**Kick-off: portable CNC plate cutting machine**

Steel fabricators and repair yards need a numerically controlled cutter that goes to the plate. It is the portable kind used for plasma, delivered with an oxy-fuel machine torch. The buyers run it themselves and pay for its repairs. Their plates are often larger than the cutting area.

**What it must do**
- Cut any outline within 1,200 x 2,000 mm, travelling at up to 6 m/min.
- Carry 3 kg of torch, holder and hoses. The torch has a 28 mm barrel and three inlets.
- Give a start signal to a separate plasma source, for owners who change over later.
- Stand on the plate, or beside a plate whose top is up to 80 mm higher than the machine's footing. Floors are out of level by up to 20 mm.
- Stand free at full reach with its full load.

**Transport**
- At most 85 kg in all. Two people carry it, in lifts of no more than 50 kg.
- The longest piece goes into a 3 m van.

**Supplies**
- 230 V single phase, 200 W.
- Oxygen up to 15 bar and propane up to 1 bar, on EN 560 unions: G1/4 right-hand and G3/8 left-hand, with flashback arresters to ISO 5175-1.

**Surroundings and safety**
- Sparks, slag, heat and grinding dust, under a roof.
- One stop control halts all powered motion and shuts off the gases. Nothing restarts by itself.

**Repair**
- The electrics can be reached with hand tools, without disturbing the alignment of the axes.
- Wearing parts come from the ordinary trade.

**Business**
- 300 machines a year, at a middle price. Cost matters, but not ahead of uptime.
- We have machining, sheet metal, welding and painting in house. Regular suppliers cover castings, extrusions, mouldings, printed parts, gears, springs, plating and electronics.

## Design

## What reach and weight demand

The torch must cover 1,200 mm beyond the machine's own feet. I put the feet's pads 250 mm from the machine's centreline. The torch then works from 298 to 1,498 mm out. Three cases size the machine:

- **Tipping at full reach.** The full 3 kg adds 3 x 9.81 x 1.25 m = 37 N·m about the pads.
- **Roll on the carriage.** The boom and its head give about 100 N·m (estimate). The load adds 3 x 9.81 x 1.5 m = 44 N·m, so I design for 150 N·m.
- **Travel.** About 37 kg moves along the rail. At 1 m/s² that takes 37 N, plus friction and hose drag.

## One rail, and a boom that slides

| Choice | Taken | Alternative | Why it loses |
|---|---|---|---|
| Frame | one rail, cantilevered boom | portal on two rails | Steadier, but the second rail must be set parallel at every site, and a plate wider than the portal will not fit between the rails |
| Cross travel | boom slides through the carriage | fixed boom with a torch trolley | The trolley's 1.4 kg motor alone adds 17 N·m of tipping, and sits over the heat |
| Drive | rack and pinion | toothed belt | Slag burns an open belt |
| Gearing | 5:1 | direct | A 1.8° step moves the axis 0.31 mm direct, and 0.063 mm geared |

The sliding boom has a price: its tail, with the arresters, sweeps 1.6 m behind the rail's middle when the torch is drawn in. It could pin someone with up to 360 N, so it needs a sprung bumper that trips the stop; its form and wiring are to be worked out, and its overrun is to be tested.

## Holding the carriage down as well as up

The rail is 2,600 mm long, 264 wide and 100 high. A hardened 10 mm rod lies in each edge, and four grooved rollers grip the pair. The rods are 260 mm apart, so 150 N·m becomes 577 N up on one side and down on the other. Half the moving weight adds 182 N on the torch's side. These loads act along the rollers' axles, mostly on the roller nearer the boom; its axial rating must be checked before release.

An extruded rail's width may stray by 1.5 mm. Two rollers therefore sit on eccentrics with a 2 mm throw. The fixed pair runs on the rod beside the rack, which keeps most of that error out of the mesh.

The boom is a 36 x 60 mm hollow section, 1,750 mm long, with the same rods and rollers. Its roller pairs are 270 mm apart. Counting only the aluminium (I = 391,000 mm⁴), 3 kg at full reach bends the overhang down by 29.4 x 1,363³ / (3 x 70,000 x 391,000) = 0.9 mm.

Each foot is a 60 x 30 x 3 mm tube. If one pad carried the whole 770 N, and 392 N of ballast on the feet, the section at the rail screws would see 1,162 x 148 mm / 2,600 mm³ = 66 MPa, against a yield of 235 MPa.

## Racks that stay in mesh

Both long axes use a NEMA 23 stepper, a 5:1 planetary gearhead and a 20-tooth, module 1 pinion. At 0.7 N·m running, 0.7 x 5 / 0.010 m = 350 N, or 300 N after losses. At 6 m/min the motor turns at 477 rpm.

Each motor stands on a plate that pivots 50 mm along the rack from the pinion. The pivot lies on the pitch line, so the driving force does not swing the plate. The mesh spring gives 6.5 N/mm x 10 mm = 65 N. Its lever is 113 mm, so the pinion is pressed in with 147 N. Tooth separation at the 360 N peak is 360 x tan 20° = 131 N. The boom's pinion lies under its rack, so about 1.7 kg of motor and plate takes off 17 N. That drive is on the point of riding out at the peak, but holds at the rated 300 N, where separation is 109 N.

The racks' ends are ramped over 20 mm. With one buffer block off, the carriage rolls off the rail for transport and can be pushed on again by hand.

## Lifting the torch, and feeling the plate

A 24 V gear motor turns a Tr12 x 3 screw at 500 rpm, which moves the torch at 25 mm/s. At 35 % efficiency, 0.19 N·m gives 0.35 x 2π x 0.19 / 0.003 = 139 N. I count on 135 N, against 29 N of load. Two 8 mm rods guide the slide.

The nut floats 6 mm in the slide against an 18 N spring. When the torch lands, the slide stops, the nut sinks and a switch opens. Limit switches cut the motor 4 mm before the hard stops.

## Gas and cables through the boom

Both hoses and the head cable run inside the boom, away from slag. The bore is open at both ends, and every gas joint lies outside it, where it can be soap-tested. The tail carries the EN 560 inlets and arresters. A brass manifold at the tip feeds two needle valves and the cutting-oxygen solenoid, which is closed at rest.

The head cable hangs in a loop between the carriage and the boom's tail. A second round socket gives the plasma start signal.

## Stopping

The red button drops a self-holding relay and a 16 A relay. They take power from the drives, the lifter, the cutting oxygen and arc start. Releasing the button starts nothing: the operator must press reset and then start.

## Pieces and processes at 300 a year

| Pieces | Material | Process | What it asks |
|---|---|---|---|
| Rail, boom | aluminium 6063-T6 | extruded, sawn, drilled | constant section; grooves rolled shut on the rods |
| Chassis, boom support | aluminium 6061-T6 | milled | flat 12 mm plate |
| Lifter end plates, slide, torch clamp | aluminium 6061-T6 | milled | few set-ups |
| Lifter base | aluminium 6061-T6 | laser-cut, then milled | flat 5 mm plate |
| Housing, arch covers, lifter cover | steel DC01 | laser-cut; some folded or welded | 1 to 1.5 mm sheet |
| Heat shield, socket plate | stainless 304 | laser-cut | flat |
| Electrical plate | galvanised DX51D | laser-cut, folded | one bend |
| Rods, racks | shaft steel, C45 | sawn; rack teeth cut | ramped rack ends |
| Motor plates, head plate, tail block | steel S235 | laser-cut; motor plates folded | one bend at most |
| Feet | steel S235 | sawn tube | two welded nuts each |
| Buffer blocks, boom stops, spring posts | S235, 11SMnPb30 | sawn bar | stock sections |
| Spacers, stop lug, coupling, bearing ring | 11SMnPb30 | turned | critical bores in one chucking |
| Pinions | steel C45 | turned, hobbed | keyed bore |
| Manifold | brass C360 | milled | straight drillings |
| Lifter tube | stainless 304 | turned | press seat at one end |
| Junction box | PA12 | powder printed | no tool |
| Springs, relay board | spring steel, FR4 | coiled; etched and populated | made by suppliers |

The two extrusions use 780 m and 525 m a year, enough to carry their dies. Motors, drivers, controller, rollers, valves, torch, levellers and switches are bought.

## Building and opening it

1. Close the rods into the rail and boom, and screw on the racks.
2. Fit the feet and levellers.
3. Build the carriage, run it onto the rail, and fit the buffers.
4. Feed the boom between its rollers, fit its stops, set the eccentrics, then mesh the drives.
5. Mount and wire the electrics, and lower the housing over the boom.
6. Fit the manifold, lifter and torch; test for leaks.

The housing's arches are open below. Take out the controller by its four screws, and unplug the cables. Six shield screws and six housing screws then free the housing. It lifts off with the boom in place, and its earth wire is long enough to be unscrewed last.

## Check against the brief

| Target | Verdict |
|---|---|
| 1,200 x 2,000 mm | **Missed by the kerf**: the travel from stop to stop is exactly this, and a full-size outline needs half a kerf more on each side. Boom stops and buffer blocks must move outward, with room for tolerance and for setting zero |
| 6 m/min | Met by calculation: 477 rpm, and 300 N against 37 N plus friction and drag |
| 3 kg | Lifter: 135 N against 29 N and the slide's own weight; whole machine at full reach to be tested |
| 28 mm torch barrel | Met: the split clamp is bored 28.04 mm, and each of the three inlets has its hose |
| Plasma start signal | Met: a relay contact on its own two-pin socket |
| Plate top up to 80 mm | Met: the nozzle works 5 to 105 mm above the footing |
| Floor 20 mm out | Met: each leveller can raise its foot 38 mm |
| 85 kg | 70.5 kg planned; a sum of the assemblies comes nearer 75 kg; to be weighed |
| 50 kg lifts | About 41 kg for rail and feet, 34 kg for carriage and boom; to be weighed |
| 3 m van | Met: 2.6 m |
| Stands free | Estimated 160 N·m holding against 111 N·m without ballast; to be tested |
| 230 V, 200 W | All at once, 7.3 A x 24 V = 175 W before supply losses, and the inlet valves will add 14 W. The controller is therefore set to hold the lifter (38 W) still during fast travel, which leaves 175 + 14 - 38 = 151 W. That keeps within 200 W from the mains if the supply is at least 76 % efficient. In a cut at 1 m/min the motors give 2 x 0.7 N·m x 41.6 rad/s = 58 W less, which leaves the lifter free to trim the height; to be tested |
| Gas unions and arresters | Met: G1/4 right-hand and G3/8 left-hand, ISO 5175-1. Pressure is not shown: only the oxygen solenoid is rated, for 15 bar. All other gas parts, from arresters to torch, must be specified for 15 bar oxygen or 1 bar propane |
| Sparks, heat, dust | Shield, covers and filtered fan fitted; to be tested |
| Stop control | **Missed in part**: motion and cutting oxygen stop, but the preheat flame is shut by hand. Each gas inlet needs a solenoid valve, closed at rest, that the stop drops and only its own key reopens; the valves' place at the tail, their wiring and the key are to be worked out |
| Access for repair | Met: 16 screws free controller, shield and housing, and none of them holds a roller, rack or drive |
| Trade wearing parts | **Missed in part**: rollers, bushes, switches and torch are trade parts; racks, pinions and lead screw set are made to order, and worn rods cannot be changed apart from rail or boom. The first three must become catalogue parts, and the rods must slide in endways and be held by end stops; room and fit are to be worked out |
| Middle price | Not costed; parts and labour are to be added up before release |

Weak spots:

- About 39 N more at the loaded torch tips a free-standing machine. Each foot therefore has a hole for an M10 hold-down bolt. Each also needs a tray at its far end for 20 kg of scrap, with a smooth lid for the gas hoses to slide over: 40 x 9.81 x 0.5 m = 196 N·m more holding, and 196 N to tip. The trays must leave the levelling knobs free to turn, and must not catch the head cable, whose loop hangs lower than the feet; their shape is to be worked out.
- The boom's droop and the rail's twist change the nozzle height across the reach. The touch switch finds the plate but does not follow it during a cut. The change is to be worked out and set against the gap that the nozzle allows; if it is too much, the torch needs a height sensor.
- The steppers have no encoders or home switches. After a stall, a stop or a power cut the operator sets zero again. The buyers have yet to be asked if that will do; if not, both axes need home switches.
- The racks are open and need lubricating by hand. Oil can ignite in oxygen, so racks and pinions are washed free of the oil from their blackening, and run on a dry lubricant approved for oxygen. It is to be tested for wear and rust.
- The torch has no breakaway. It needs a holder that gives way in a collision and trips the stop, within the 3 kg.

The model that follows does not yet have the inlet valves, ballast trays, bumper, wider-set stops, breakaway holder, trade parts and changeable rods. All of them hold up its release.

design.py (build123d, millimetres) builds the pieces and their assembly, and ends with product, the parts list, where each made piece names the folder of its shop programs. Its other words: bodies: what moves as one, the first standing still; joins: how the copies of a body hold; joints: a tree, each at 0 in the pose drawn; flexible: thin and springy; stops: copies that meet at the end of a range; couples: gears, screws, belts and cables; followers: pushed along until they touch; springs: their two ends; cables: drawn only; order: each copy with the way it comes from, and how far; show: about six seconds of the product at work; yearly: how many are made in a year; spec: the ratings, loads, sizes and flows of such a product; drives: what moves each axis; tools: tool points with their payload; unit: two parts of one bought reducer or screw. Part 1 of 4:

FILE: design.py
"""Portable cantilever CNC plate cutter, 1200 x 2000, fitted with a flame torch.

The rail runs along y, the boom along x, and the lifter along z.
"""

from collections import namedtuple
from math import acos, cos, degrees, pi, radians, sin, tan

from build123d import *


Y_RANGE, X_RANGE, Z_STROKE = (-1240, 760), (-460, 740), (-10, 90)
OVERRUN = 4  # from a limit switch of the lifter to its hard stop; the motor coasts 2
Z_RANGE = Z_STROKE[0] - OVERRUN, Z_STROKE[1] + OVERRUN

# ---- Rail and feet
RAIL_L, RAIL_H, RAIL_Y, RAIL_Z = 2600, 100, -320, 112
RAIL_TOP = RAIL_Z + RAIL_H
RAIL_EDGE, RAIL_WAIST, RAIL_LEG = 132, 126, 120  # half widths of the stepped flank
RAIL_STEPS = 68, 36  # heights of the flank's two steps
RAIL_WALL, DECK_HALF, DECK_SINK = 3, 92, 4
DECK_UNDER, LEG_INSIDE, LEG_LEAN, TRUSS_BAY = 58, 84, 12, 35  # underside and truss
SLOT_X, SLOT_GAP, SLOT_LIP, SLOT_W, SLOT_DEEP = 102, 8.2, 4.5, 16, 12  # T-slot 8
ROD_D, ROD_SINK = 10, 2
GROOVE_W, GROOVE_LIP = 10.1, (1.5, 0.5)  # a rod's groove comes open, between two lips that are rolled down on the rod
RAIL_ROD_X, RAIL_ROD_H = RAIL_EDGE - ROD_SINK, 82
FOOT_L, FOOT_W, FOOT_H, FOOT_WALL, FOOT_R = 540, 60, 30, 3, 4
FOOT_YS = 560, -1365  # the feet are set anywhere along the T-slots
FOOT_SCREWS = [(x, y) for x in (-SLOT_X, SLOT_X) for y in (-14, 14)]
LEVEL_X, LEVEL_L, KNOB_D, KNOB_H = 250, 144, 42, 20
PAD_D, PAD_H, PAD_FLOOR, WELD_NUT_H = 25, 13, 6, 10
WELD_NUT_SEAT, WELD_COLLAR_D, WELD_COLLAR_H, SPINDLE_WAY = 14.8, 14.7, 1.25, 13  # the collar of a weld nut DIN 929 M12 centres it in the foot's lower wall
POINT_D, POINT_NECK, POINT_L, SNAP_WIRE, SNAP_Z = 8, 7.2, 10, 0.8, 4  # thrust point DIN 6332, and the pad's ring on its neck
ANCHOR_X, ANCHOR_D = -200, 11  # for an M10 bolt that holds each foot down on the side away from the torch
BUFFER_D, BUFFER_L, BUFFER_STUD, BUFFER_H = 20, 20, 18, 48
LUG_D, LUG_L, LUG_X, LUG_Y = 14, 75, -145, -83
BLOCK_L, BLOCK_W, BLOCK_H, BLOCK_SCREWS = 54, 30, 20, (31, 46)  # the buffers' blocks
BLOCK_ENDS = [(LUG_Y + end + s * (LUG_D / 2 + BUFFER_L), s) for end, s in zip(Y_RANGE, (-1, 1))]  # the face's y, and the way that the block runs

# ---- Racks and pinions: module 1, 20 degrees
MODULE, PRESSURE, BACKLASH, PINION_TEETH = 1, 20, 0.08, 20
PITCH_R, TOOTH_PITCH = MODULE * PINION_TEETH / 2, pi * MODULE
RACK_H, RACK_W, RACK_HOLE = 15, 10, 7.5  # the holes lie RACK_HOLE behind the pitch line
RACK_RAMP, RAMP_SLOPE = 20, 8.5  # each end is bevelled, and lifts the sprung pinion into mesh
RAIL_RACK_L, RAIL_RACK_GAPS, RAIL_RACK_X = 2592, 825, -97
BOOM_RACK_L, BOOM_RACK_GAPS, BOOM_RACK_X = 1574, 501, -140
RAIL_RACK_SCREWS = [210 * k for k in range(-6, 7)]
BOOM_RACK_SCREWS = [230 * k for k in range(-3, 4)]
PINION_W, HUB_D, HUB_L, SHAFT_D, SHAFT_L = 10, 16, 10, 8, 28
KEY_W, KEY_L, KEY_SINK, KEYWAY_TO = 2, 16, 1.2, 5  # parallel key DIN 6885

# ---- Boom
BOOM_L, BOOM_W, BOOM_H, BOOM_TIP, BOOM_Z = 1750, 36, 60, 722, 306
BOOM_X, BOOM_Y, BOOM_TAIL = BOOM_TIP - BOOM_L / 2, BOOM_W / 2, BOOM_TIP - BOOM_L
BOOM_FRONT, BOOM_BACK, BOOM_BORE_H = 6, 4, 41  # walls and bore
BOOM_GROOVE = 3, 0.8  # along the front, under the rack
BOOM_ROD_Z = BOOM_H / 2 - ROD_SINK
BOOM_PORTS = [(y, z) for y in (-12, 12) for z in (-24.5, 24.5)]  # screw ports
STOP_L, STOP_H, STOP_T = 20, 16, 5
TAIL_T, TAIL_GAP = 4, 40  # the bore is open at both ends, and every gas joint lies outside it
GAS_Y, GAS_Z, BULKHEAD_D, BULKHEAD_L = -6, 12, 14, 12  # the two hoses in the bore, and their inlets
OXYGEN_THREAD, FUEL_THREAD, UNION_HEX, UNION_L = 13.16, 16.66, 8, 11  # EN 560: G1/4 right-hand and G3/8 left-hand
CABLE_D, LOOM_D, CLIP_T, CLIP_W, CLIP_REACH = 6, 10, 1.2, 10, 8  # P-clips; the reach is from the cable's side to the screw
HEAD_CABLE_Y, BOOM_CLIPS = BOOM_W / 2 - BOOM_BACK - CLIP_T - CABLE_D / 2, (12 - BOOM_L / 2, BOOM_L / 2 - 12)
GROMMET_D, GROMMET_GATE = 12, 7  # the head cable is laid in from the edge, with its plugs on

# ---- Chassis, boom support and rollers
PLATE_T, CHASSIS_Z = 12, 225
CHASSIS_TOP = CHASSIS_Z + PLATE_T
CHASSIS_W, CHASSIS_FRONT, CHASSIS_REAR, CHASSIS_R = 336.2, -275, 112, 6
SUPPORT_L, SUPPORT_H, SUPPORT_Y, SUPPORT_CORNER = 320, 2 * (BOOM_Z - CHASSIS_TOP), -13, 6
SUPPORT_SCREWS, SUPPORT_DOWELS, DOWEL_D, DOWEL_L = (-110, -40, 40, 110), (-75, 75), 5, 16
ROLLER_D, ROLLER_W, ROLLER_BORE, ROLLER_RING, ROLLER_REACH = 35, 16, 12, 18, 20.65  # track roller LFR5201-10
SPACER_AF, SPACER_L, SPACER_NOSE, NOSE_D, SPIGOT_D, SPIGOT_L = 24, 23, 1.5, 16, 19, 11
THROW = 2  # takes up the 1.5 by which the extruded rail's width may stray either way
AXLE_WASHER_T = 4
RAIL_ROLLERS = [(s * (RAIL_ROD_X + ROLLER_REACH), y) for s in (-1, 1) for y in (-240, 70)]  # the fixed pair runs on the rod beside the rack
BOOM_ROLLERS = [(x, s * (BOOM_ROD_Z + ROLLER_REACH)) for s in (-1, 1) for x in (-135, 135)]
STOP_AT = SUPPORT_L / 2 + (X_RANGE[1] - X_RANGE[0]) / 2 + STOP_L / 2

# ---- The two sprung drives; in a drive's own frame the rack lies toward -x
Y_PINION = RAIL_RACK_X + PITCH_R, -105  # on the chassis
X_PINION = 20, -RACK_HOLE - PITCH_R  # on the boom support
MOTOR_W, MOTOR_L, GEARHEAD_L, MOTOR_PILOT, MOTOR_PITCH = 57, 56, 44, 38.1, 47.14  # NEMA 23
MOTOR_SCREWS = [(u * MOTOR_PITCH / 2, v * MOTOR_PITCH / 2) for u in (-1, 1) for v in (-1, 1)]
SWING_T, SWING_R, SWING_HALF, SWING_ENDS = 4, 4, 31, (-76, 62)  # motor plate
PIVOT, GUIDE, RELEASE, TAKE_UP = (-PITCH_R, 50), (-PITCH_R, -42), 4, 1  # degrees out of mesh and into it
PIVOT_D, PIVOT_L, SHIM_T = 7, 5.1, 1  # DIN 923; the shim is chosen to leave 0.1
TAB_W, TAB_H, TAB_SLOT, SPRING_H = 26, 32, (8.6, 5.6), 22  # the slot is narrower than the spring's bore
TAB_V, TAB_U = SWING_ENDS[0] + TAB_W / 2, -SWING_HALF - SWING_R
TAB_SLOT_V = TAB_V + 0.8  # the tab moves along the slot as it swings
POST_W, POST_H, POST_U, PINION_HOLE = 16, 30, -51, 30
SPRING_D, SPRING_WIRE, SPRING_COILS, SPRING_FREE, SPRING_L = 12, 1.6, 9, 40, 30
SLEEVE_D, SLEEVE_L = 8, 20  # centres the spring on its screw

# ---- Housing and heat shield
HOUSE_W, HOUSE_FRONT, HOUSE_REAR, HOUSE_Z, HOUSE_BROW, HOUSE_TOP = 340, -278, 115, 224, 384, 469
SLOPE, BACK_SLOPE, BACK_RUN = 23, 50, 35
SKIN, SKIN_R = 1.5, 2
SLOPE_L = (HOUSE_TOP - HOUSE_BROW) / sin(radians(SLOPE))
HOUSE_PROFILE = [
    (HOUSE_FRONT, HOUSE_Z), (HOUSE_FRONT, HOUSE_BROW), (HOUSE_FRONT + SLOPE_L * cos(radians(SLOPE)), HOUSE_TOP),
    (HOUSE_REAR - BACK_RUN, HOUSE_TOP), (HOUSE_REAR, HOUSE_TOP - BACK_RUN * tan(radians(BACK_SLOPE))), (HOUSE_REAR, HOUSE_Z)]
HOUSE_SCREWS = [(y, CHASSIS_Z + PLATE_T / 2) for y in (-200, -60, 95)]
HOUSE_HOLE = 5  # wide, for the scatter of the welds
ARCH_Y, ARCH_W, ARCH_TOP = 11, 58, 344  # the boom's way through the sides, open below so that the housing lifts off
ARCH_STEP, ARCH_GAP, RACK_GAP = 14, 0.7, (294, 317)  # the arch and its cover close in round the rack
ARCH_SILL, ARCH_SCREWS = 269, [(ARCH_Y + s * 19, CHASSIS_Z + PLATE_T / 2) for s in (-1, 1)]
VENT_L, VENT_W, VENT_PITCH, VENT_COUNT, VENT_Z = 70, 4, 14, 15, 350  # in the rear wall
SHIELD_GAP, SHIELD_Z = 12, 218
SHIELD_SCREWS = [(-266, 360), (-266, 250), (-72, 455), (-85, 250), (102, 420), (102, 250)]
SOCKETS_Y, SOCKETS_Z, SOCKETS_W, SOCKETS_H, SOCKETS_RIM = -195, 292, 116, 78, 12
SOCKETS_SCREWS = [(u * (SOCKETS_W / 2 - 5), v * (SOCKETS_H / 2 - 5)) for u in (-1, 1) for v in (-1, 1)]
INLET_U, INLET_CUT, INLET_SCREWS = -18, (27.5, 47.5), (-20, 20)  # IEC 60320 C14
ARC_SOCKET, RESET_AT, RESET_D = (28, -12), (28, 13), 12
GX_HOLE, HEAD_SOCKET, EARTH_STUD = 16.2, (78, 290), (-135, 262)  # GX16
FAN_AT, FAN_W, FAN_T, FAN_PITCH, FILTER_T, MAT_T = (-88, 335), 60, 25, 50, 6, 4  # it blows filtered air in, so that dust stays out of vents and arches
FAN_SCREWS = [(FAN_AT[0] + u * FAN_PITCH / 2, FAN_AT[1] + v * FAN_PITCH / 2) for u in (-1, 1) for v in (-1, 1)]
CLINCH_HOLE = {3: 4.2, 4: 5.4}

# ---- Controller, in the frame of the slope
PANEL_W, PANEL_H, PANEL_T = 300, 200, 3
CASE_W, CASE_H, CASE_D = 276, 176, 70
PANEL_SCREWS = [(x, y) for x in (-144.5, 144.5) for y in (-80, 80)]
SCREEN_AT, SCREEN_W, SCREEN_H = (-39, 17), 128, 82
KEYPAD_AT, KEYPAD_W, KEYPAD_H = (83, 5), 52, 108
SOFT_KEYS = [(SCREEN_AT[0] + 10 + 19 * k, -48) for k in range(-3, 3)]
MODE_KEYS = [(127, KEYPAD_AT[1] + 26 * k) for k in range(-2, 3)]
STOP_BUTTON_AT, USB_AT = (-112, -54), (40, -2)
CONTROLLER_PORTS = -60, 0, 60

# ---- Electrics
TRAY_W, TRAY_H, TRAY_T, TRAY_R, TRAY_FOOT, TRAY_Y = 280, 191, 2, 2, 28, 104
TRAY_CORNER = 8  # the foot's corners are cut off, to leave an eccentric's washer room to turn
TRAY_SCREWS = [(x, TRAY_Y - 17) for x in (-115, 0, 115)]
SUPPLY_L, SUPPLY_W, SUPPLY_H, SUPPLY_AT = 215, 115, 30, (30, 68)
SUPPLY_SCREWS = [(x, y) for x in (-75, 75) for y in (-25, 25)]
DRIVER_L, DRIVER_W, DRIVER_H, DRIVER_PITCH, DRIVERS = 96, 56, 27, 88, [(-55, 159), (55, 159)]
DRIVER_SCREWS = [(x + s * DRIVER_PITCH / 2, z) for x, z in DRIVERS for s in (-1, 1)]
BOARD_L, BOARD_W, BOARD_T, BOARD_AT, BOARD_LIFT = 150, 80, 1.6, (55, -215), 10
BOARD_SCREWS = [(u * (BOARD_L / 2 - 5), v * (BOARD_W / 2 - 5)) for u in (-1, 0, 1) for v in (-1, 1)]
TERMINAL_PITCH, TERMINAL_H = 5.08, 12  # plug-in terminals, each coded for its own plug
TERMINALS = {"J1": (-61, 31), "J4": (-47, 31), "J3": (-23, 31), "J5": (33, 31), "J2": (-61, -31), "J8": (-37, -31), "J6": (9, -31), "J7": (51, -31)}  # pin 1 of each
CHASSIS_EARTHS = [(-120 + 22 * k, -255) for k in range(3)]  # a screw each for the wires from inlet, housing and supply
MAINS_CLIPS, TRAY_CLIP = ((-68, -205, -90), (-34, -150, 0), (-60, 62, -90)), (-112, 60)  # the cable's place, and the way to the screw
MAINS_HOLE, MAINS_X, MAINS_Z = 12, -20, 249  # through the boom support, under the boom
LOOM_XS = -88, -50, 60  # three clips on the support's top edge take the 24 V leads over the boom

# ---- Head: plate, gas manifold and valves
HEAD_LEFT, HEAD_T = 692, 6
HEAD_BOLTS = [(x, z) for x in (700, 714) for z in (-13, 13)]
MANIFOLD_X, MANIFOLD_L, MANIFOLD_W, MANIFOLD_LOW, MANIFOLD_TOP = 746, 56, 2 * (BOOM_Y + GAS_Y), -22, 62
OXYGEN_X, FUEL_X, CUTTING_Z = 14, 47, 47  # each needle valve clears the other as it is screwed in
MANIFOLD_SCREWS = [(31, z) for z in (0, 14)]
SOLENOID_L, SOLENOID_W, COIL_X, OUTLET_X, BARB_L = 50, 22, -37, -11, 20
NEEDLE_H, STEM_Z, STEM_L, VALVE_KNOB_D, VALVE_KNOB_H = 40, 30, 14, 18, 8
COIL_PEG = -8, 7

# ---- Lifter, about its screw, from its underside
LIFT_X, LIFT_Z, LIFT_W, COVER_T, COVER_R = 758, 200, 62, 1, 1
COVER_PLAY, BOX_PLAY = 0.3, 0.5  # room for the cover's folds and paint, at the end plates and at the junction box
LIFT_BACK, LIFT_FRONT, BASE_T, END_T, TOP_T = 23, -22, 5, 6, 15
LIFT_Y = -HEAD_T - BASE_T - LIFT_BACK
GUIDE_D, GUIDE_X, ROD_SCREW_L, BUSH_D, BUSH_L = 8, 21, 4, 12, 12
BUSH_OVER, BUSH_PLAY = 0.03, 0.04  # bushes ISO 2795 come oversize for H7 seats; once pressed, each pair is sized last, in line, with a mandrel
SLIDE_W, SLIDE_FRONT, SLIDE_BACK, SLIDE_H = 58, -14, 14, 46
SLIDE_Z = END_T - Z_RANGE[0]
TOP_Z = SLIDE_Z + Z_RANGE[1] + SLIDE_H
LIFT_H = TOP_Z + TOP_T
CAM_W, CAM_BACK, CAM_RAMP, CAM_RISE = 8, 22, 6, 3.5  # a rib on the slide, which runs on past the limit switches' rollers
WINDOW_W, WINDOW_Z, WINDOW_R, WINDOW_BACK, NUT_H, FLOAT = 26, 16, 3.2, 10.2, 12, 6
WINDOW_H = NUT_H + FLOAT
FLOAT_D, FLOAT_WIRE, FLOAT_COILS, FLOAT_FREE, FLOAT_SEAT = 16, 1.1, 3.5, 29, 9  # holds the slide down on its nut with 18 N
FLOAT_L, FLOAT_BORE = FLOAT_SEAT + FLOAT, FLOAT_D + 0.5
LEAD_D, LEAD, LEAD_L, JOURNAL_D, JOURNAL_L, FLAT_AT, PIN_D = 12, 3, 130, 6, 9, 2.5, 2  # Tr12 x 3
BEARING_D, BEARING_BORE, BEARING_W, LIP_T, LIP_BORE = 22, 10, 6, 2, 19  # 6900, on a lip in the top plate
BEARING_Z, CLAMP_RING_H = TOP_Z + LIP_T, TOP_T - LIP_T - BEARING_W
COUPLING_Z, FLANGE_D, FLANGE_T, CIRCLIP_D, CIRCLIP_T, CIRCLIP_SLOT = 148, 13, 1.5, 9.6, 1, 1.1  # circlip DIN 471
COUPLING_SEAT = BEARING_Z - COUPLING_Z
COUPLING_L = COUPLING_SEAT + BEARING_W + FLANGE_T
GEARMOTOR_D, GEARMOTOR_GEARS, GEARMOTOR_L = 37, 20, 50
GEARMOTOR_BOSS, GEARMOTOR_PILOT, GEARMOTOR_SHAFT, GEARMOTOR_PCD = 12, 5, 17, 28
GEARMOTOR_SCREWS = [(GEARMOTOR_PCD / 2 * cos(radians(a)), GEARMOTOR_PCD / 2 * sin(radians(a))) for a in (45, 135, 225, 315)]
END_SCREWS_X, COVER_SCREW_Y, END_ZS = (-12, 12), -13, (END_T / 2, LIFT_H - TOP_T / 2)
BASE_SCREWS = [(x, z) for x in (-11.5, 11.5) for z in (84, 128)]
LIMIT_PITCH, LIMIT_T, LIMIT_TAB, LIMIT_SLOT = 9.5, 6.4, (8, -6.5), (4.5, 2.5)  # the slots set how far the cam presses
LIMIT_X, LIMIT_TRIP = CAM_W / 2 + 14.4, 11.7  # a switch opens when the slide's end is LIMIT_TRIP past its middle
LIMIT_ZS = SLIDE_Z + Z_STROKE[0] + LIMIT_TRIP, SLIDE_Z + Z_STROKE[1] + SLIDE_H - LIMIT_TRIP
LIMIT_SCREWS = [(LIMIT_X, z + s * LIMIT_PITCH / 2) for z in LIMIT_ZS for s in (-1, 1)]
LIMIT_HINGE, LEVER_T, LEVER_REST, LEVER_SWING = (-8.6, 7.6), 0.3, 12.5, 10.5  # the switches' sprung levers; degrees at rest, and of travel
SWITCH_PITCH, SWITCH_T, SWITCH_HINGE, SWITCH_REACH = 6.5, 5.8, (-5.4, 5.3), 10.8  # the touch switch
SWITCH_SLOPE = 3.5  # it stands pressed, and opens within the first 1 of the float
SWITCH_TIP = SWITCH_HINGE[1] + SWITCH_REACH * sin(radians(SWITCH_SLOPE)) + LEVER_T / 2
TOUCH_AT, TOUCH_WAY = (-10, 38.5), (17, -18)  # on the slide's front; its wires' hole in the top plate
FINGER_AT, FINGER_W, FINGER_T = (TOUCH_AT[0] + 5, SLIDE_FRONT - SWITCH_T / 2), 8, 4  # on the lead nut, with a screw that sets the switch
BOX_W, BOX_H, BOX_D, BOX_Z, BOX_WALL, BOX_R = 32, 56, 42, 68, 2.5, 8
BOX_X = (LIFT_W + BOX_W) / 2
BOX_SCREWS, BOX_LEADS, WIRE_GATE = (-22, 22), ((-7, 14), (7, 14)), (18, 8)
TUBE_D, TUBE_BORE, TUBE_SEAT = 20, 14, 19.5
ARM_Z, ARM_T, ARM_REACH, ARM_WEB, ARM_R = 86, 16, 69, 20, 5.5
TUBE_L = LIFT_Z + SLIDE_Z + WINDOW_Z - ARM_Z
ARM_STEPS = -44, -27  # the arm is cranked, to leave the lifter its stroke
RING_D, COLLAR_D, EAR_W, EAR_L, SLIT = 40, 30, 20, 10, 3
TORCH_D, TORCH_TIP, TORCH_L, NOZZLE_L = 28, 15, 146, 16
TORCH_INLETS = [(10 * cos(radians(a)), 10 * sin(radians(a))) for a in (210, 90, 330)]
STUB_D, STUB_L, CHECK_L = 12, 10, 28  # M12 x 1.25, left-hand for fuel, with a check valve on each
HOSE_D, TIE_D, TIE_AT = 11, 29, (790, -112, 309)
PINCH_YS = -ARM_REACH - RING_D / 2 - EAR_L / 2 + 1, COLLAR_D / 2 + EAR_L / 2 - 1
PINCHES = (PINCH_YS[0], 1.5 * ARM_T), (PINCH_YS[1], ARM_T / 2)

# ---- Holes. Each row serves the model and the machines.
UP, DOWN, RIGHT, LEFT, BACK, FRONT = (0, 0, 1), (0, 0, -1), (1, 0, 0), (-1, 0, 0), (0, 1, 0), (0, -1, 0)
LOW = Align.CENTER, Align.CENTER, Align.MIN
HIGH = Align.CENTER, Align.CENTER, Align.MAX
THREAD = {1.6: 0.35, 3: 0.5, 4: 0.7, 5: 0.8, 6: 1, 8: 1.25, 10: 1}  # the fine thread is the gas ports'
CORE = {1.6: 1.25, 3: 2.5, 4: 3.3, 5: 4.2, 6: 5, 8: 6.8, 10: 9}
CLEAR = {3: 3.4, 4: 4.5, 5: 5.5, 6: 6.6, 8: 9}
SINK = {3: 6.72, 4: 8.96, 5: 11.2, 6: 13.44}  # ISO 10642 heads
REAM_STOCK, REAM_ROOM = 0.2, 1
Holes = namedtuple("Holes", "at along d depth through tap tap_depth sink ream", defaults=(True, 0, 0, 0, False))


def plain(at, along, d, depth, through=True):
    return Holes(at, along, d, depth, through)


def sunk(at, along, m, depth):
    return Holes(at, along, CLEAR[m], depth, sink=SINK[m])


def reamed(at, along, d, depth, through=True):
    return Holes(at, along, d, depth, through, ream=True)


def tapped(at, along, m, thread, depth=None):
    """Tapped right through, or blind where a drilled depth is given."""
    return Holes(at, along, CORE[m], depth or thread, depth is None, m, thread)


def drill(rows):
    """Cuts the holes into the part that is being built."""
    for row in rows:
        with Locations(*[Plane(p, z_dir=row.along) for p in row.at]):
            if not row.tap or row.depth > row.tap_depth:
                Cylinder(row.d / 2, row.depth, align=LOW, mode=Mode.SUBTRACT)
            if row.tap:
                Cylinder(row.tap / 2, row.tap_depth, align=LOW, mode=Mode.SUBTRACT)
            if row.ream and not row.through:
                Cylinder((row.d - REAM_STOCK) / 2, row.depth + REAM_ROOM, align=LOW, mode=Mode.SUBTRACT)
            if row.sink:
                Cone(row.sink / 2, row.d / 2, (row.sink - row.d) / 2, align=LOW, mode=Mode.SUBTRACT)


def on_chassis(u, v, z):
    return Y_PINION[0] + u, Y_PINION[1] + v, z


def on_support(u, v, z):
    return X_PINION[0] + v, X_PINION[1] - u, z


def drive_holes(place):
    return [tapped([place(*p, PLATE_T) for p in (PIVOT, GUIDE)], DOWN, 5, PLATE_T), sunk([place(POST_U, TAB_V, 0)], UP, 5, PLATE_T)]


def clip_screw(x, y, angle, d=CABLE_D):
    """Where the screw of a P-clip stands, for a cable at x, y."""
    return x + (d / 2 + CLIP_REACH) * cos(radians(angle)), y + (d / 2 + CLIP_REACH) * sin(radians(angle))


def end_holes(t):
    return [reamed([(x, 0, t) for x in (-GUIDE_X, GUIDE_X)], DOWN, GUIDE_D + 0.02, t), tapped([(x, LIFT_BACK, t / 2) for x in END_SCREWS_X], FRONT, 3, 6, 7.5),
            *[tapped([(s * END_HALF, COVER_SCREW_Y, t / 2)], (-s, 0, 0), 3, 6, 8) for s in (-1, 1)]]


# The last two rollers of each axis sit on eccentrics, whose seats lie one throw along the track.
CHASSIS_SEATS = RAIL_ROLLERS[:2] + [(x, y + THROW) for x, y in RAIL_ROLLERS[2:]]
SUPPORT_SEATS = BOOM_ROLLERS[:2] + [(x + THROW, y) for x, y in BOOM_ROLLERS[2:]]
SUPPORT_MID = SUPPORT_Y - PLATE_T / 2

RAIL_HOLES = [
    tapped([(RAIL_RACK_X - RACK_HOLE, y, RAIL_H) for y in RAIL_RACK_SCREWS], DOWN, 4, DECK_SINK + RAIL_WALL),
    tapped([(-RAIL_WAIST, y + s * k - RAIL_Y, BUFFER_H) for y, s in BLOCK_ENDS for k in BLOCK_SCREWS], RIGHT, 6, RAIL_WAIST - RAIL_LEG)]
BLOCK_HOLES = [
    plain([(-BLOCK_W, y, 0) for y in BLOCK_SCREWS], RIGHT, CLEAR[6], BLOCK_W),
    tapped([(LUG_X + RAIL_WAIST, 0, 0)], BACK, 6, BUFFER_STUD + 2, BUFFER_STUD + 5)]
RAIL_RACK_HOLES = [sunk([(x, -RACK_HOLE, RACK_W) for x in RAIL_RACK_SCREWS], DOWN, 4, RACK_W)]
BOOM_RACK_HOLES = [
    sunk([(x, -RACK_HOLE, RACK_W) for x in BOOM_RACK_SCREWS], DOWN, 4, RACK_W),
    tapped([(x, -RACK_HOLE, RACK_W) for x in (-STOP_AT, STOP_AT)], DOWN, 6, RACK_W)]
FOOT_HOLES = [
    plain([(x, y, 0) for x, y in FOOT_SCREWS], DOWN, CLEAR[8], FOOT_WALL),
    plain([(x, y, -FOOT_H) for x, y in FOOT_SCREWS], UP, 15, FOOT_WALL),  # for the screws' heads
    plain([(x, 0, -FOOT_H) for x in (-LEVEL_X, LEVEL_X)], UP, WELD_NUT_SEAT, FOOT_WALL),
    plain([(x, 0, 0) for x in (-LEVEL_X, LEVEL_X)], DOWN, SPINDLE_WAY, FOOT_WALL), plain([(ANCHOR_X, 0, 0)], DOWN, ANCHOR_D, FOOT_H)]
BOOM_HOLES = [
    tapped([(BOOM_RACK_X - BOOM_X + x, -BOOM_W / 2, 0) for x in BOOM_RACK_SCREWS], BACK, 4, BOOM_FRONT),
    tapped([(x - BOOM_X, -BOOM_W / 2, z) for x, z in HEAD_BOLTS], BACK, 6, BOOM_FRONT),
    sunk([(x, BOOM_W / 2, CABLE_D / 2 + CLIP_REACH) for x in BOOM_CLIPS], FRONT, 4, BOOM_BACK),
    tapped([(-BOOM_L / 2, y, z) for y, z in BOOM_PORTS], RIGHT, 4, 14, 18)]
STOP_HOLES = [sunk([(0, 0, STOP_T)], DOWN, 6, STOP_T)]
CHASSIS_HOLES = [
    *drive_holes(on_chassis),
    sunk([(x, SUPPORT_MID, 0) for x in SUPPORT_SCREWS], UP, 6, PLATE_T),
    reamed([(x, SUPPORT_MID, PLATE_T) for x in SUPPORT_DOWELS], DOWN, DOWEL_D - 0.02, DOWEL_L / 2, False),
    plain([(LUG_X, LUG_Y, PLATE_T)], DOWN, CLEAR[8], PLATE_T),
    tapped([(x, y, PLATE_T) for x, y in (*TRAY_SCREWS, *CHASSIS_EARTHS, *[clip_screw(*clip) for clip in MAINS_CLIPS])], DOWN, 4, PLATE_T),
    tapped([(BOARD_AT[0] + x, BOARD_AT[1] + y, PLATE_T) for x, y in BOARD_SCREWS], DOWN, 3, PLATE_T),
    *[tapped([(s * CHASSIS_W / 2, y, PLATE_T / 2) for y, _ in HOUSE_SCREWS + ARCH_SCREWS], (-s, 0, 0), 4, 10, 13) for s in (1, -1)]]
SUPPORT_HOLES = [
    *drive_holes(on_support),
    tapped([(x, -SUPPORT_H / 2, PLATE_T / 2) for x in SUPPORT_SCREWS], BACK, 6, 15, 19),
    tapped([(*clip_screw(x, SUPPORT_H / 2, 0, LOOM_D), PLATE_T / 2) for x in LOOM_XS], FRONT, 4, 10, 13),
    *[Holes([(MAINS_X, MAINS_Z - BOOM_Z, z)], along, MAINS_HOLE, PLATE_T / 2, sink=MAINS_HOLE + 2) for z, along in ((0, UP), (PLATE_T, DOWN))],
    reamed([(x, -SUPPORT_H / 2, PLATE_T / 2) for x in SUPPORT_DOWELS], BACK, DOWEL_D + 0.02, DOWEL_L / 2 + 1, False)]
PINION_HOLES = [tapped([(0, HUB_D / 2, PINION_W + HUB_L / 2)], FRONT, 4, HUB_D / 2)]
SWING_HOLES = [sunk([(u, v, 0) for u, v in MOTOR_SCREWS], UP, 4, SWING_T), reamed([(*PIVOT, SWING_T)], DOWN, PIVOT_D + 0.05, SWING_T)]
POST_HOLES = [tapped([(0, 0, 0)], UP, 5, 10, 13), tapped([(POST_W / 2, 0, SPRING_H)], LEFT, 5, POST_W)]
MANIFOLD_HOLES = [
    tapped([(OXYGEN_X, 0, MANIFOLD_TOP)], DOWN, 10, 9, MANIFOLD_TOP - GAS_Z + 5),
    tapped([(FUEL_X, 0, MANIFOLD_TOP)], DOWN, 10, 9, MANIFOLD_TOP + GAS_Z + 5),
    tapped([(0, 0, z) for z in (GAS_Z, CUTTING_Z)], RIGHT, 10, 9, OXYGEN_X),
    tapped([(0, 0, -GAS_Z)], RIGHT, 10, 9, FUEL_X),
    tapped([(x, -MANIFOLD_W / 2, z) for x, z in MANIFOLD_SCREWS], BACK, 5, 12, 15)]
HEAD_PLATE_HOLES = [
    sunk([(MANIFOLD_X + x - LIFT_X, z, HEAD_T) for x, z in MANIFOLD_SCREWS], DOWN, 5, HEAD_T),
    tapped([(x, LIFT_Z + z - BOOM_Z, HEAD_T) for x, z in BASE_SCREWS], DOWN, 4, HEAD_T)]
BASE_HOLES = [
    sunk([(x, z, BASE_T) for x, z in BASE_SCREWS], DOWN, 4, BASE_T),
    plain([(BOX_X, BOX_Z + z, BASE_T) for z in BOX_SCREWS], DOWN, CLEAR[3], BASE_T),
    sunk([(x, z, 0) for x in END_SCREWS_X for z in END_ZS], UP, 3, BASE_T)]
END_HALF = LIFT_W / 2 - COVER_T - COVER_PLAY
BOTTOM_HOLES = end_holes(END_T) + [tapped([(s * END_HALF, 0, END_T / 2)], (-s, 0, 0), 3, END_HALF - GUIDE_X - 3) for s in (-1, 1)]
TOP_HOLES = end_holes(TOP_T) + [sunk([(x, y, 0) for x, y in GEARMOTOR_SCREWS], UP, 3, TOP_T), plain([(*TOUCH_WAY, TOP_T)], DOWN, 4, TOP_T)]
SLIDE_HOLES = [
    reamed([(x, 0, 0) for x in (-GUIDE_X, GUIDE_X)], UP, BUSH_D, SLIDE_H),
    plain([(0, 0, 0)], UP, FLOAT_BORE, SLIDE_H),
    tapped([(TOUCH_AT[0] + s * SWITCH_PITCH / 2, SLIDE_FRONT, TOUCH_AT[1]) for s in (-1, 1)], BACK, 1.6, 5, 6.5),
    tapped([(0, SLIDE_FRONT, WINDOW_Z / 2)], BACK, 4, 5)]
COUPLING_HOLES = [plain([(0, BEARING_BORE / 2, JOURNAL_L / 2)], FRONT, PIN_D, BEARING_BORE)]
ARM_HOLES = [
    plain([(EAR_W / 2, *p) for p in PINCHES], LEFT, CLEAR[5], (EAR_W - SLIT) / 2),
    tapped([(-EAR_W / 2, *p) for p in PINCHES], RIGHT, 5, (EAR_W - SLIT) / 2)]


# ======== Rail
def rail_section():
    """Across the rail, from its underside: a trussed deck on two hollow legs."""
    deck, floor, wall = RAIL_H - DECK_SINK, DECK_UNDER + RAIL_WALL, RAIL_WALL
    roof, lean, web = deck - wall, tan(radians(LEG_LEAN)), 0.8 * wall
    rise = web * (roof - floor) / TRUSS_BAY
    slot = SLOT_W / 2 + wall
    with BuildSketch() as section:
        Polygon((0, DECK_UNDER), (LEG_INSIDE - lean * DECK_UNDER, DECK_UNDER), (LEG_INSIDE, 0), (RAIL_LEG, 0), (RAIL_LEG, RAIL_STEPS[1]),
                (RAIL_WAIST, RAIL_STEPS[1]), (RAIL_WAIST, RAIL_STEPS[0]), (RAIL_EDGE, RAIL_STEPS[0]), (RAIL_EDGE, RAIL_H),
                (DECK_HALF, RAIL_H), (DECK_HALF, deck), (0, deck), align=None)
        Polygon((LEG_INSIDE + wall - lean * wall, wall), (SLOT_X - slot, wall), (SLOT_X - slot, SLOT_DEEP + wall), (SLOT_X + slot, SLOT_DEEP + wall),
                (SLOT_X + slot, wall), (RAIL_LEG - wall, wall), (RAIL_LEG - wall, RAIL_STEPS[1] + wall), (RAIL_LEG, RAIL_STEPS[1] + wall),
                (RAIL_LEG, roof), (LEG_INSIDE + wall - lean * roof, roof), align=None, mode=Mode.SUBTRACT)
        Polygon((0, floor + rise), (TRUSS_BAY - web, roof), (0, roof), align=None, mode=Mode.SUBTRACT)
        Polygon((web, floor), (2 * TRUSS_BAY - web, floor), (TRUSS_BAY, roof - rise), align=None, mode=Mode.SUBTRACT)
        Polygon((TRUSS_BAY + web, roof), (2 * TRUSS_BAY, floor + rise), (LEG_INSIDE - lean * roof, roof), align=None, mode=Mode.SUBTRACT)
        with Locations((SLOT_X, 0)):
            Rectangle(SLOT_GAP, 2 * SLOT_DEEP, mode=Mode.SUBTRACT)
        with Locations((SLOT_X, (SLOT_LIP + SLOT_DEEP) / 2)):
            Rectangle(SLOT_W, SLOT_DEEP - SLOT_LIP, mode=Mode.SUBTRACT)
        mirror(about=Plane.YZ)
        fillet(section.vertices(), 1)
        with Locations((-RAIL_ROD_X, RAIL_ROD_H), (RAIL_ROD_X, RAIL_ROD_H)):
            Circle(ROD_D / 2, mode=Mode.SUBTRACT)
    return section.sketch


def make_rail():
    with BuildPart() as rail:
        extrude(Plane.XZ * rail_section(), RAIL_L / 2, both=True)
        drill(RAIL_HOLES)
    return rail.part


def make_rod(d, length):
    with BuildPart() as rod:
        Cylinder(d / 2, length)
    return rod.part


def make_rail_rod():
    return make_rod(ROD_D, RAIL_L)


def make_rack(length, gaps, holes):
    """Along x, with the pitch line on y = 0 and a gap in the middle."""
    flank = tan(radians(PRESSURE)) * MODULE
    wide, narrow = TOOTH_PITCH / 4 + flank, TOOTH_PITCH / 4 - 1.25 * flank
    gap = (wide, MODULE), (narrow, -1.25 * MODULE), (-narrow, -1.25 * MODULE), (-wide, MODULE)
    teeth = [((gaps // 2 - k) * TOOTH_PITCH + x, y) for k in range(gaps) for x, y in gap]
    with BuildPart() as rack:
        with BuildSketch():
            Polygon((-length / 2, MODULE - RACK_H), (length / 2, MODULE - RACK_H), (length / 2, MODULE), *teeth, (-length / 2, MODULE), align=None)
            for s in (-1, 1):
                with Locations(Pos(s * (length / 2 - RACK_RAMP), MODULE) * Rot(0, 0, -s * RAMP_SLOPE)):
                    Rectangle(3 * RACK_RAMP, RACK_H, align=(Align.CENTER, Align.MIN), mode=Mode.SUBTRACT)
        extrude(amount=RACK_W)
        drill(holes)
    return rack.part


def make_rail_rack():
    return make_rack(RAIL_RACK_L, RAIL_RACK_GAPS, RAIL_RACK_HOLES)


def make_buffer_block():
    with BuildPart() as block:
        Box(BLOCK_W, BLOCK_L, BLOCK_H, align=(Align.MAX, Align.MIN, Align.CENTER))
        drill(BLOCK_HOLES)
    return block.part


def make_foot():
    with BuildPart() as foot:
        with BuildSketch(Plane.YZ):
            with Locations((0, -FOOT_H / 2)):
                RectangleRounded(FOOT_W, FOOT_H, FOOT_R)
                RectangleRounded(FOOT_W - 2 * FOOT_WALL, FOOT_H - 2 * FOOT_WALL, FOOT_R - FOOT_WALL, mode=Mode.SUBTRACT)
        extrude(amount=FOOT_L / 2, both=True)
        drill(FOOT_HOLES)
    return foot.part


# ======== Carriage
def chassis_outline():
    with BuildSketch() as outline:
        with Locations((0, (CHASSIS_FRONT + CHASSIS_REAR) / 2)):
            RectangleRounded(CHASSIS_W, CHASSIS_REAR - CHASSIS_FRONT, CHASSIS_R)
    return outline.sketch


def support_outline():
    with BuildSketch() as outline:
        Rectangle(SUPPORT_L, SUPPORT_H)
        fillet(outline.vertices().group_by(Axis.Y)[-1], SUPPORT_CORNER)
    return outline.sketch


def make_roller_plate(outline, seats, pinion, holes):
    with BuildPart() as plate:
        extrude(outline, PLATE_T)
        with Locations(*seats):
            Hole(SPIGOT_D / 2)
        with Locations(pinion):
            Hole(PINION_HOLE / 2)
        drill(holes)
    return plate.part


def make_chassis():
    return make_roller_plate(chassis_outline(), CHASSIS_SEATS, Y_PINION, CHASSIS_HOLES)


def make_boom_support():
    return make_roller_plate(support_outline(), SUPPORT_SEATS, X_PINION, SUPPORT_HOLES)


SPIGOT_FIT, AXLE_BORE, LEAD_IN = SPIGOT_D - 0.04, ROLLER_BORE + 0.02, 0.4


def make_spacer(throw):
    """A hexagon with a spigot for the plate above z = 0; the bore, and the nose for the roller's inner ring, lie throw off centre."""
    with BuildPart() as spacer:
        with BuildSketch():
            RegularPolygon(SPACER_AF / 2, 6, major_radius=False)
        extrude(amount=SPACER_NOSE - SPACER_L)
        Cylinder(SPIGOT_FIT / 2, SPIGOT_L, align=LOW)
        chamfer(spacer.edges().sort_by(Axis.Z)[-1], LEAD_IN)
        with Locations((-throw, 0)):
            Cylinder(NOSE_D / 2, SPACER_L, align=HIGH)
            Hole(AXLE_BORE / 2)
    return spacer.part


def make_roller_spacer():
    return make_spacer(0)


def make_roller_eccentric():
    return make_spacer(THROW)


LUG_THREAD, LUG_DRILLED = 15, 20


def make_stop_lug():
    with BuildPart() as lug:
        Cylinder(LUG_D / 2, LUG_L, align=HIGH)
        chamfer(lug.edges().filter_by(GeomType.CIRCLE), LEAD_IN)
        drill([tapped([(0, 0, 0)], DOWN, 8, LUG_THREAD, LUG_DRILLED)])
    return lug.part


def gear_outline():
    """Involute teeth, the first on +x."""
    base, root, tip = PITCH_R * cos(radians(PRESSURE)), PITCH_R - 1.25 * MODULE, PITCH_R + MODULE

    def half_angle(r):
        roll = acos(base / max(r, base))
        return (TOOTH_PITCH / 2 - BACKLASH) / (2 * PITCH_R) + tan(radians(PRESSURE)) - radians(PRESSURE) - tan(roll) + roll

    def polar(r, angle):
        return r * cos(angle), r * sin(angle)

    radii, step = [base + (tip - base) * k / 4 for k in range(5)], 2 * pi / PINION_TEETH
    with BuildSketch() as outline:
        with BuildLine():
            for mid in (k * step for k in range(PINION_TEETH)):
                for side in (-1, 1):
                    Line(polar(root, mid + side * half_angle(base)), polar(base, mid + side * half_angle(base)))
                    Spline(*[polar(r, mid + side * half_angle(r)) for r in radii])
                ThreePointArc(polar(tip, mid - half_angle(tip)), polar(tip, mid), polar(tip, mid + half_angle(tip)))
                ThreePointArc(polar(root, mid + half_angle(base)), polar(root, mid + step / 2), polar(root, mid + step - half_angle(base)))
        make_face()
    return outline.sketch


PINION_BORE = SHAFT_D + 0.02


def make_pinion():
    with BuildPart() as pinion:
        Cylinder(HUB_D / 2, PINION_W + HUB_L, align=LOW)
        chamfer(pinion.edges().sort_by(Axis.Z)[-1], LEAD_IN)
        extrude(gear_outline(), PINION_W, dir=UP)
        Hole(PINION_BORE / 2)
        Box(KEYWAY_TO, KEY_W, PINION_W + HUB_L, align=(Align.MIN, Align.CENTER, Align.MIN), mode=Mode.SUBTRACT)
        drill(PINION_HOLES)
    return pinion.part


def motor_plate_base():
    """The flat part of the motor plate; its slot runs on past the mesh, so that the pinion bears on the rack."""
    play, arm, half = 0.15, PIVOT[1] - GUIDE[1], radians((RELEASE + TAKE_UP) / 2)
    with BuildSketch() as base:
        with Locations((0, sum(SWING_ENDS) / 2)):
            Rectangle(2 * SWING_HALF, SWING_ENDS[1] - SWING_ENDS[0])
        fillet(base.vertices().filter_by(lambda v: v.X > 0 or v.Y > 0), 8)
        Circle(MOTOR_PILOT / 2 + play, mode=Mode.SUBTRACT)
        with Locations(Pos(*PIVOT) * Rot(0, 0, (TAKE_UP - RELEASE) / 2) * Pos(0, -arm * cos(half))):
            SlotOverall(2 * arm * sin(half) + PIVOT_D, PIVOT_D + 2 * play + 0.2, mode=Mode.SUBTRACT)
    return base.sketch


def make_motor_plate():
    with BuildPart() as plate:
        extrude(motor_plate_base(), SWING_T)
        with BuildSketch(Plane.XZ.offset(-TAB_V)):
            with Locations((-SWING_HALF, SWING_T + SWING_R)):
                Circle(SWING_R + SWING_T)
                Circle(SWING_R, mode=Mode.SUBTRACT)
                Rectangle(TAB_H, TAB_H, align=Align.MAX, mode=Mode.INTERSECT)
            with Locations((TAB_U, TAB_H)):
                Rectangle(SWING_T, TAB_H - SWING_T - SWING_R, align=Align.MAX)
        extrude(amount=TAB_W / 2, both=True)
        with BuildSketch(Plane.YZ.offset(TAB_U)):
            with Locations((TAB_SLOT_V, SPRING_H)):
                SlotOverall(*TAB_SLOT)
        extrude(amount=-SWING_T, mode=Mode.SUBTRACT)
        drill(SWING_HOLES)
    return plate.part


def make_spring_post():
    with BuildPart() as post:
        Box(POST_W, POST_W, POST_H, align=LOW)
        drill(POST_HOLES)
    return post.part


def make_mesh_spring():
    return make_ring(SPRING_D, SPRING_D - 2 * SPRING_WIRE, SPRING_L)


def house_outline(inset, bottom):
    """The housing from the side, in y and z, inset from its outer face."""
    turns = 90 - SLOPE, SLOPE, BACK_SLOPE, 90 - BACK_SLOPE
    normals = [(-1, 0), (-sin(radians(SLOPE)), cos(radians(SLOPE))), (0, 1), (sin(radians(BACK_SLOPE)), cos(radians(BACK_SLOPE))), (1, 0)]
    corners = [tuple(c - inset * (p + q) / (1 + cos(radians(turn))) for c, p, q in zip(corner, a, b))
               for corner, turn, a, b in zip(HOUSE_PROFILE[1:], turns, normals, normals[1:])]
    with BuildSketch() as outline:
        Polygon((HOUSE_FRONT + inset, bottom), (HOUSE_REAR - inset, bottom), *reversed(corners), align=None)
        fillet(outline.vertices().filter_by(lambda v: v.Y > bottom + 1), SKIN_R + SKIN - inset)
    return outline.sketch


SLOPE_PLANE = Plane((0, (HOUSE_PROFILE[1][0] + HOUSE_PROFILE[2][0]) / 2, (HOUSE_BROW + HOUSE_TOP) / 2), RIGHT, (0, -sin(radians(SLOPE)), cos(radians(SLOPE))))


def panel_openings():
    with BuildSketch() as openings:
        RectangleRounded(CASE_W + 1, CASE_H + 1, 2)
        with Locations(*PANEL_SCREWS):
            Circle(CLINCH_HOLE[3] / 2)
    return openings.sketch


def rear_vents():
    with BuildSketch() as vents:
        with GridLocations(VENT_PITCH, 0, VENT_COUNT, 1):
            SlotOverall(VENT_L, VENT_W, rotation=90)
    return vents.sketch


def make_hood():
    with BuildPart() as hood:
        extrude(Plane.YZ * house_outline(0, HOUSE_Z), HOUSE_W / 2, both=True)
        extrude(Plane.YZ * house_outline(SKIN, HOUSE_Z - 1), HOUSE_W / 2, both=True, mode=Mode.SUBTRACT)
        extrude(SLOPE_PLANE * panel_openings(), -SKIN, mode=Mode.SUBTRACT)
        extrude(Plane((0, HOUSE_REAR, VENT_Z), RIGHT, FRONT) * rear_vents(), SKIN, mode=Mode.SUBTRACT)
    return hood.part


def side_blank():
    with BuildSketch() as blank:
        add(house_outline(SKIN, HOUSE_Z))
        with Locations((ARCH_Y, HOUSE_Z)):
            RectangleRounded(ARCH_W, 2 * (RACK_GAP[1] - HOUSE_Z), 3, mode=Mode.SUBTRACT)
            with Locations((ARCH_STEP / 2, 0)):
                RectangleRounded(ARCH_W - ARCH_STEP, 2 * (ARCH_TOP - HOUSE_Z), 3, mode=Mode.SUBTRACT)
        with Locations(*HOUSE_SCREWS):
            Circle(HOUSE_HOLE / 2, mode=Mode.SUBTRACT)
    return blank.sketch


def make_arch_cover():
    """Stays on the chassis and shuts a side under the boom."""
    front, back, step = ARCH_Y - ARCH_W / 2 + ARCH_GAP, ARCH_Y + ARCH_W / 2 - ARCH_GAP, ARCH_Y - ARCH_W / 2 + ARCH_STEP
    with BuildPart() as cover:
        with BuildSketch() as blank:
            Polygon((front, HOUSE_Z), (back, HOUSE_Z), (back, ARCH_SILL), (step, ARCH_SILL), (step, RACK_GAP[0]), (front, RACK_GAP[0]), align=None)
            fillet(blank.vertices(), 2)
            with Locations(*ARCH_SCREWS):
                Circle(CLEAR[4] / 2, mode=Mode.SUBTRACT)
        extrude(amount=SKIN)
    return cover.part


def make_torch_side():
    with BuildPart() as side:
        with BuildSketch():
            add(side_blank())
            with Locations(*SHIELD_SCREWS):
                Circle(CLINCH_HOLE[4] / 2, mode=Mode.SUBTRACT)
        extrude(amount=SKIN)
    return side.part


def fan_grille():
    with BuildSketch() as grille:
        for y in (7.5 * k for k in range(-3, 4)):
            with Locations((0, y)):
                SlotOverall(round(2 * (27**2 - y**2) ** 0.5), VENT_W + 1)
    return grille.sketch


def make_socket_side():
    with BuildPart() as side:
        with BuildSketch():
            add(side_blank())
            with Locations((SOCKETS_Y, SOCKETS_Z)):
                RectangleRounded(SOCKETS_W - 2 * SOCKETS_RIM, SOCKETS_H - 2 * SOCKETS_RIM, 3, mode=Mode.SUBTRACT)
                with Locations(*SOCKETS_SCREWS):
                    Circle(CLINCH_HOLE[3] / 2, mode=Mode.SUBTRACT)
            with Locations(FAN_AT):
                add(fan_grille(), mode=Mode.SUBTRACT)
            with Locations(*FAN_SCREWS):
                Circle(CLEAR[4] / 2, mode=Mode.SUBTRACT)
            with Locations(HEAD_SOCKET):
                Circle(GX_HOLE / 2, mode=Mode.SUBTRACT)
            with Locations(EARTH_STUD):
                Circle(2, mode=Mode.SUBTRACT)
        extrude(amount=SKIN)
    return side.part


def make_socket_plate():
    with BuildPart() as plate:
        with BuildSketch():
            RectangleRounded(SOCKETS_W, SOCKETS_H, 4)
            with Locations((INLET_U, 0)):
                RectangleRounded(*INLET_CUT, 1, mode=Mode.SUBTRACT)
            with Locations(ARC_SOCKET):
                Circle(GX_HOLE / 2, mode=Mode.SUBTRACT)
            with Locations(RESET_AT):
                Circle(RESET_D / 2 + 0.1, mode=Mode.SUBTRACT)
            with Locations(*SOCKETS_SCREWS, *[(INLET_U + u, 0) for u in INLET_SCREWS]):
                Circle(CLEAR[3] / 2, mode=Mode.SUBTRACT)
        extrude(amount=SKIN)
    return plate.part


def make_heat_shield():
    """Its arch is open below, so that it lifts off over the boom."""
    with BuildPart() as shield:
        with BuildSketch() as blank:
            add(house_outline(0, SHIELD_Z))
            fillet(blank.vertices().group_by(Axis.Y)[0], 3)
            with Locations((ARCH_Y, SHIELD_Z)):
                RectangleRounded(ARCH_W, 2 * (ARCH_TOP - SHIELD_Z), 3, mode=Mode.SUBTRACT)
            with Locations(*SHIELD_SCREWS):
                Circle(CLEAR[4] / 2, mode=Mode.SUBTRACT)
        extrude(amount=SKIN)
    return shield.part


def make_angle(width, height, foot, t, r):
    """A folded L along x: its upright's inner face on y = 0, its foot on z = 0 toward -y."""
    with BuildPart() as angle:
        with BuildSketch(Plane.YZ) as section:
            Polygon((t - foot, 0), (t, 0), (t, height), (0, height), (0, t), (t - foot, t), align=None)
            fillet(section.vertices().sort_by_distance((0, t, 0))[0], r)
            fillet(section.vertices().sort_by_distance((t, 0, 0))[0], r + t)
        extrude(amount=width / 2, both=True)
    return angle.part


TRAY_WALL_HOLES = [
    plain([(SUPPLY_AT[0] + x, 0, SUPPLY_AT[1] + z) for x, z in SUPPLY_SCREWS], BACK, CLEAR[4], TRAY_T),
    plain([(x, 0, z) for x, z in [clip_screw(*TRAY_CLIP, 180)]], BACK, CLEAR[4], TRAY_T),
    plain([(x, 0, z) for x, z in DRIVER_SCREWS], BACK, CLINCH_HOLE[4], TRAY_T)]


def make_electrical_plate():
    with BuildPart() as plate:
        add(make_angle(TRAY_W, TRAY_H, TRAY_FOOT, TRAY_T, TRAY_R))
        chamfer(plate.edges().filter_by(Axis.Z).group_by(Axis.Y)[0], TRAY_CORNER)
        drill([*TRAY_WALL_HOLES, plain([(x, y - TRAY_Y, 0) for x, y in TRAY_SCREWS], UP, CLEAR[4], TRAY_T)])
    return plate.part


def make_relay_board():
    with BuildPart() as board:
        Box(BOARD_L, BOARD_W, BOARD_T, align=LOW)
        with Locations(*BOARD_SCREWS):
            Hole(1.6)
    return board.part

# ======== Boom and head
def boom_section():
    with BuildSketch() as section:
        RectangleRounded(BOOM_W, BOOM_H, 2)
        with Locations(((BOOM_FRONT - BOOM_BACK) / 2, 0)):
            RectangleRounded(BOOM_W - BOOM_FRONT - BOOM_BACK, BOOM_BORE_H, 2, mode=Mode.SUBTRACT)
        with Locations((-BOOM_W / 2, 0)):
            Rectangle(2 * BOOM_GROOVE[1], BOOM_GROOVE[0], mode=Mode.SUBTRACT)
        with Locations((0, -BOOM_ROD_Z), (0, BOOM_ROD_Z)):
            Circle(ROD_D / 2, mode=Mode.SUBTRACT)
        with Locations(*BOOM_PORTS):
            Circle(CORE[4] / 2, mode=Mode.SUBTRACT)
    return section.sketch


def make_boom():
    with BuildPart() as boom:
        extrude(Plane.YZ * boom_section(), BOOM_L / 2, both=True)
        drill(BOOM_HOLES)
    return boom.part


def make_boom_rod():
    return make_rod(ROD_D, BOOM_L)


def make_boom_rack():
    return make_rack(BOOM_RACK_L, BOOM_RACK_GAPS, BOOM_RACK_HOLES)


def make_boom_stop():
    with BuildPart() as stop:
        Box(STOP_L, STOP_H, STOP_T, align=LOW)
        drill(STOP_HOLES)
    return stop.part


def make_tail_block():
    """The bulkhead for the gas inlets. It lies within the boom's outline, and passes the rollers."""
    with BuildPart() as block:
        with BuildSketch():
            RectangleRounded(BOOM_W, BOOM_H, 2)
            with Locations(*BOOM_PORTS):
                Circle(CLEAR[4] / 2, mode=Mode.SUBTRACT)
            with Locations((GAS_Y, -GAS_Z), (GAS_Y, GAS_Z)):
                Circle(BULKHEAD_D / 2 + 0.1, mode=Mode.SUBTRACT)
            with Locations((HEAD_CABLE_Y, 0)):
                Circle(GROMMET_D / 2, mode=Mode.SUBTRACT)
                Rectangle(BOOM_W, GROMMET_GATE, align=(Align.MIN, Align.CENTER), mode=Mode.SUBTRACT)
        extrude(amount=TAIL_T)
    return block.part


def make_gas_manifold():
    """Stands off the boom's mouth. One drilling takes oxygen to the preheat and cutting valves, the other fuel to its valve."""
    with BuildPart() as manifold:
        with BuildSketch(Plane.YZ):
            with Locations((0, (MANIFOLD_TOP + MANIFOLD_LOW) / 2)):
                RectangleRounded(MANIFOLD_W, MANIFOLD_TOP - MANIFOLD_LOW, 2)
        extrude(amount=MANIFOLD_L)
        drill(MANIFOLD_HOLES)
    return manifold.part


def head_plate_blank():
    with BuildSketch() as blank:
        with Locations(((HEAD_LEFT - LIFT_X + LIFT_W / 2) / 2, 0)):
            RectangleRounded(LIFT_X + LIFT_W / 2 - HEAD_LEFT, BOOM_H - 4, 3)
        with Locations(*[(x - LIFT_X, z) for x, z in HEAD_BOLTS]):
            Circle(CLEAR[6] / 2, mode=Mode.SUBTRACT)
    return blank.sketch


def make_head_plate():
    with BuildPart() as plate:
        extrude(head_plate_blank(), HEAD_T)
        drill(HEAD_PLATE_HOLES)
    return plate.part


BASE_SPARE, SOCKET_RECESS = 3, (20, 2)  # the base passes the end plates


def lifter_base_outline():
    with BuildSketch() as outline:
        with Locations((0, LIFT_H / 2)):
            Rectangle(LIFT_W, LIFT_H + 2 * BASE_SPARE)
        with Locations((BOX_X, BOX_Z)):
            Rectangle(BOX_W, BOX_H)
        fillet(outline.vertices().group_by(Axis.X)[-1], BOX_R)
        fillet(outline.vertices().filter_by(lambda v: abs(v.X) < LIFT_W / 2 + 1), 4.5)
    return outline.sketch


def make_lifter_base():
    with BuildPart() as base:
        extrude(lifter_base_outline(), BASE_T)
        with Locations((BOX_X, BOX_Z, BASE_T)):
            CounterBoreHole(GX_HOLE / 2, SOCKET_RECESS[0] / 2, SOCKET_RECESS[1])
        with BuildSketch():
            with Locations(*LIMIT_SCREWS):
                SlotOverall(*LIMIT_SLOT)
        extrude(amount=BASE_T, mode=Mode.SUBTRACT)
        drill(BASE_HOLES)
    return base.part


def end_plate_outline():
    with BuildSketch() as outline:
        with Locations((0, (LIFT_FRONT + LIFT_BACK) / 2)):
            Rectangle(2 * END_HALF, LIFT_BACK - LIFT_FRONT)
        fillet(outline.vertices().group_by(Axis.Y)[0], 2)
    return outline.sketch


BOTTOM_BORE, CLAMP_RING_D, PILOT_BORE = TUBE_D + 0.6, BEARING_D - 0.06, GEARMOTOR_BOSS + 0.1


def make_end_plate(t, bore, holes):
    with BuildPart() as plate:
        extrude(end_plate_outline(), t)
        Hole(bore / 2)
        drill(holes)
    return plate.part


def make_lifter_bottom():
    return make_end_plate(END_T, BOTTOM_BORE, BOTTOM_HOLES)


def make_lifter_top():
    """Its lip carries the screw's bearing, and with it slide and torch."""
    with BuildPart() as plate:
        add(make_end_plate(TOP_T, LIP_BORE, TOP_HOLES))
        with Locations((0, 0, TOP_T)):
            Hole(BEARING_D / 2, TOP_T - LIP_T)
    return plate.part


def make_bearing_ring():
    """Centres the motor, whose face holds it down on the bearing's outer ring."""
    with BuildPart() as ring:
        Cylinder(CLAMP_RING_D / 2, CLAMP_RING_H, align=LOW)
        chamfer(ring.edges().filter_by(GeomType.CIRCLE), LEAD_IN)
        Hole(PILOT_BORE / 2)
        Cylinder(LIP_BORE / 2, CLAMP_RING_H - GEARMOTOR_PILOT, align=LOW, mode=Mode.SUBTRACT)
    return ring.part


def make_lifter_rod():
    return make_rod(GUIDE_D, LIFT_H)


def slide_outline(back):
    with BuildSketch() as outline:
        with Locations((0, (SLIDE_FRONT + back) / 2)):
            Rectangle(SLIDE_W, back - SLIDE_FRONT)
        fillet(outline.vertices().group_by(Axis.Y)[0], 2)
    return outline.sketch


def slide_cam():
    """In x and z: a ramp at each end presses a limit switch, and the flat between them keeps it pressed."""
    side, low = CAM_W / 2, CAM_W / 2 - CAM_RISE
    with BuildSketch() as cam:
        Polygon((-side, 0), (low, 0), (side, CAM_RAMP), (side, SLIDE_H - CAM_RAMP), (low, SLIDE_H), (-side, SLIDE_H), align=None)
    return cam.sketch


def slide_window():
    with BuildSketch() as window:
        with Locations((0, WINDOW_Z + WINDOW_H / 2)):
            RectangleRounded(WINDOW_W, WINDOW_H, WINDOW_R)
    return window.sketch
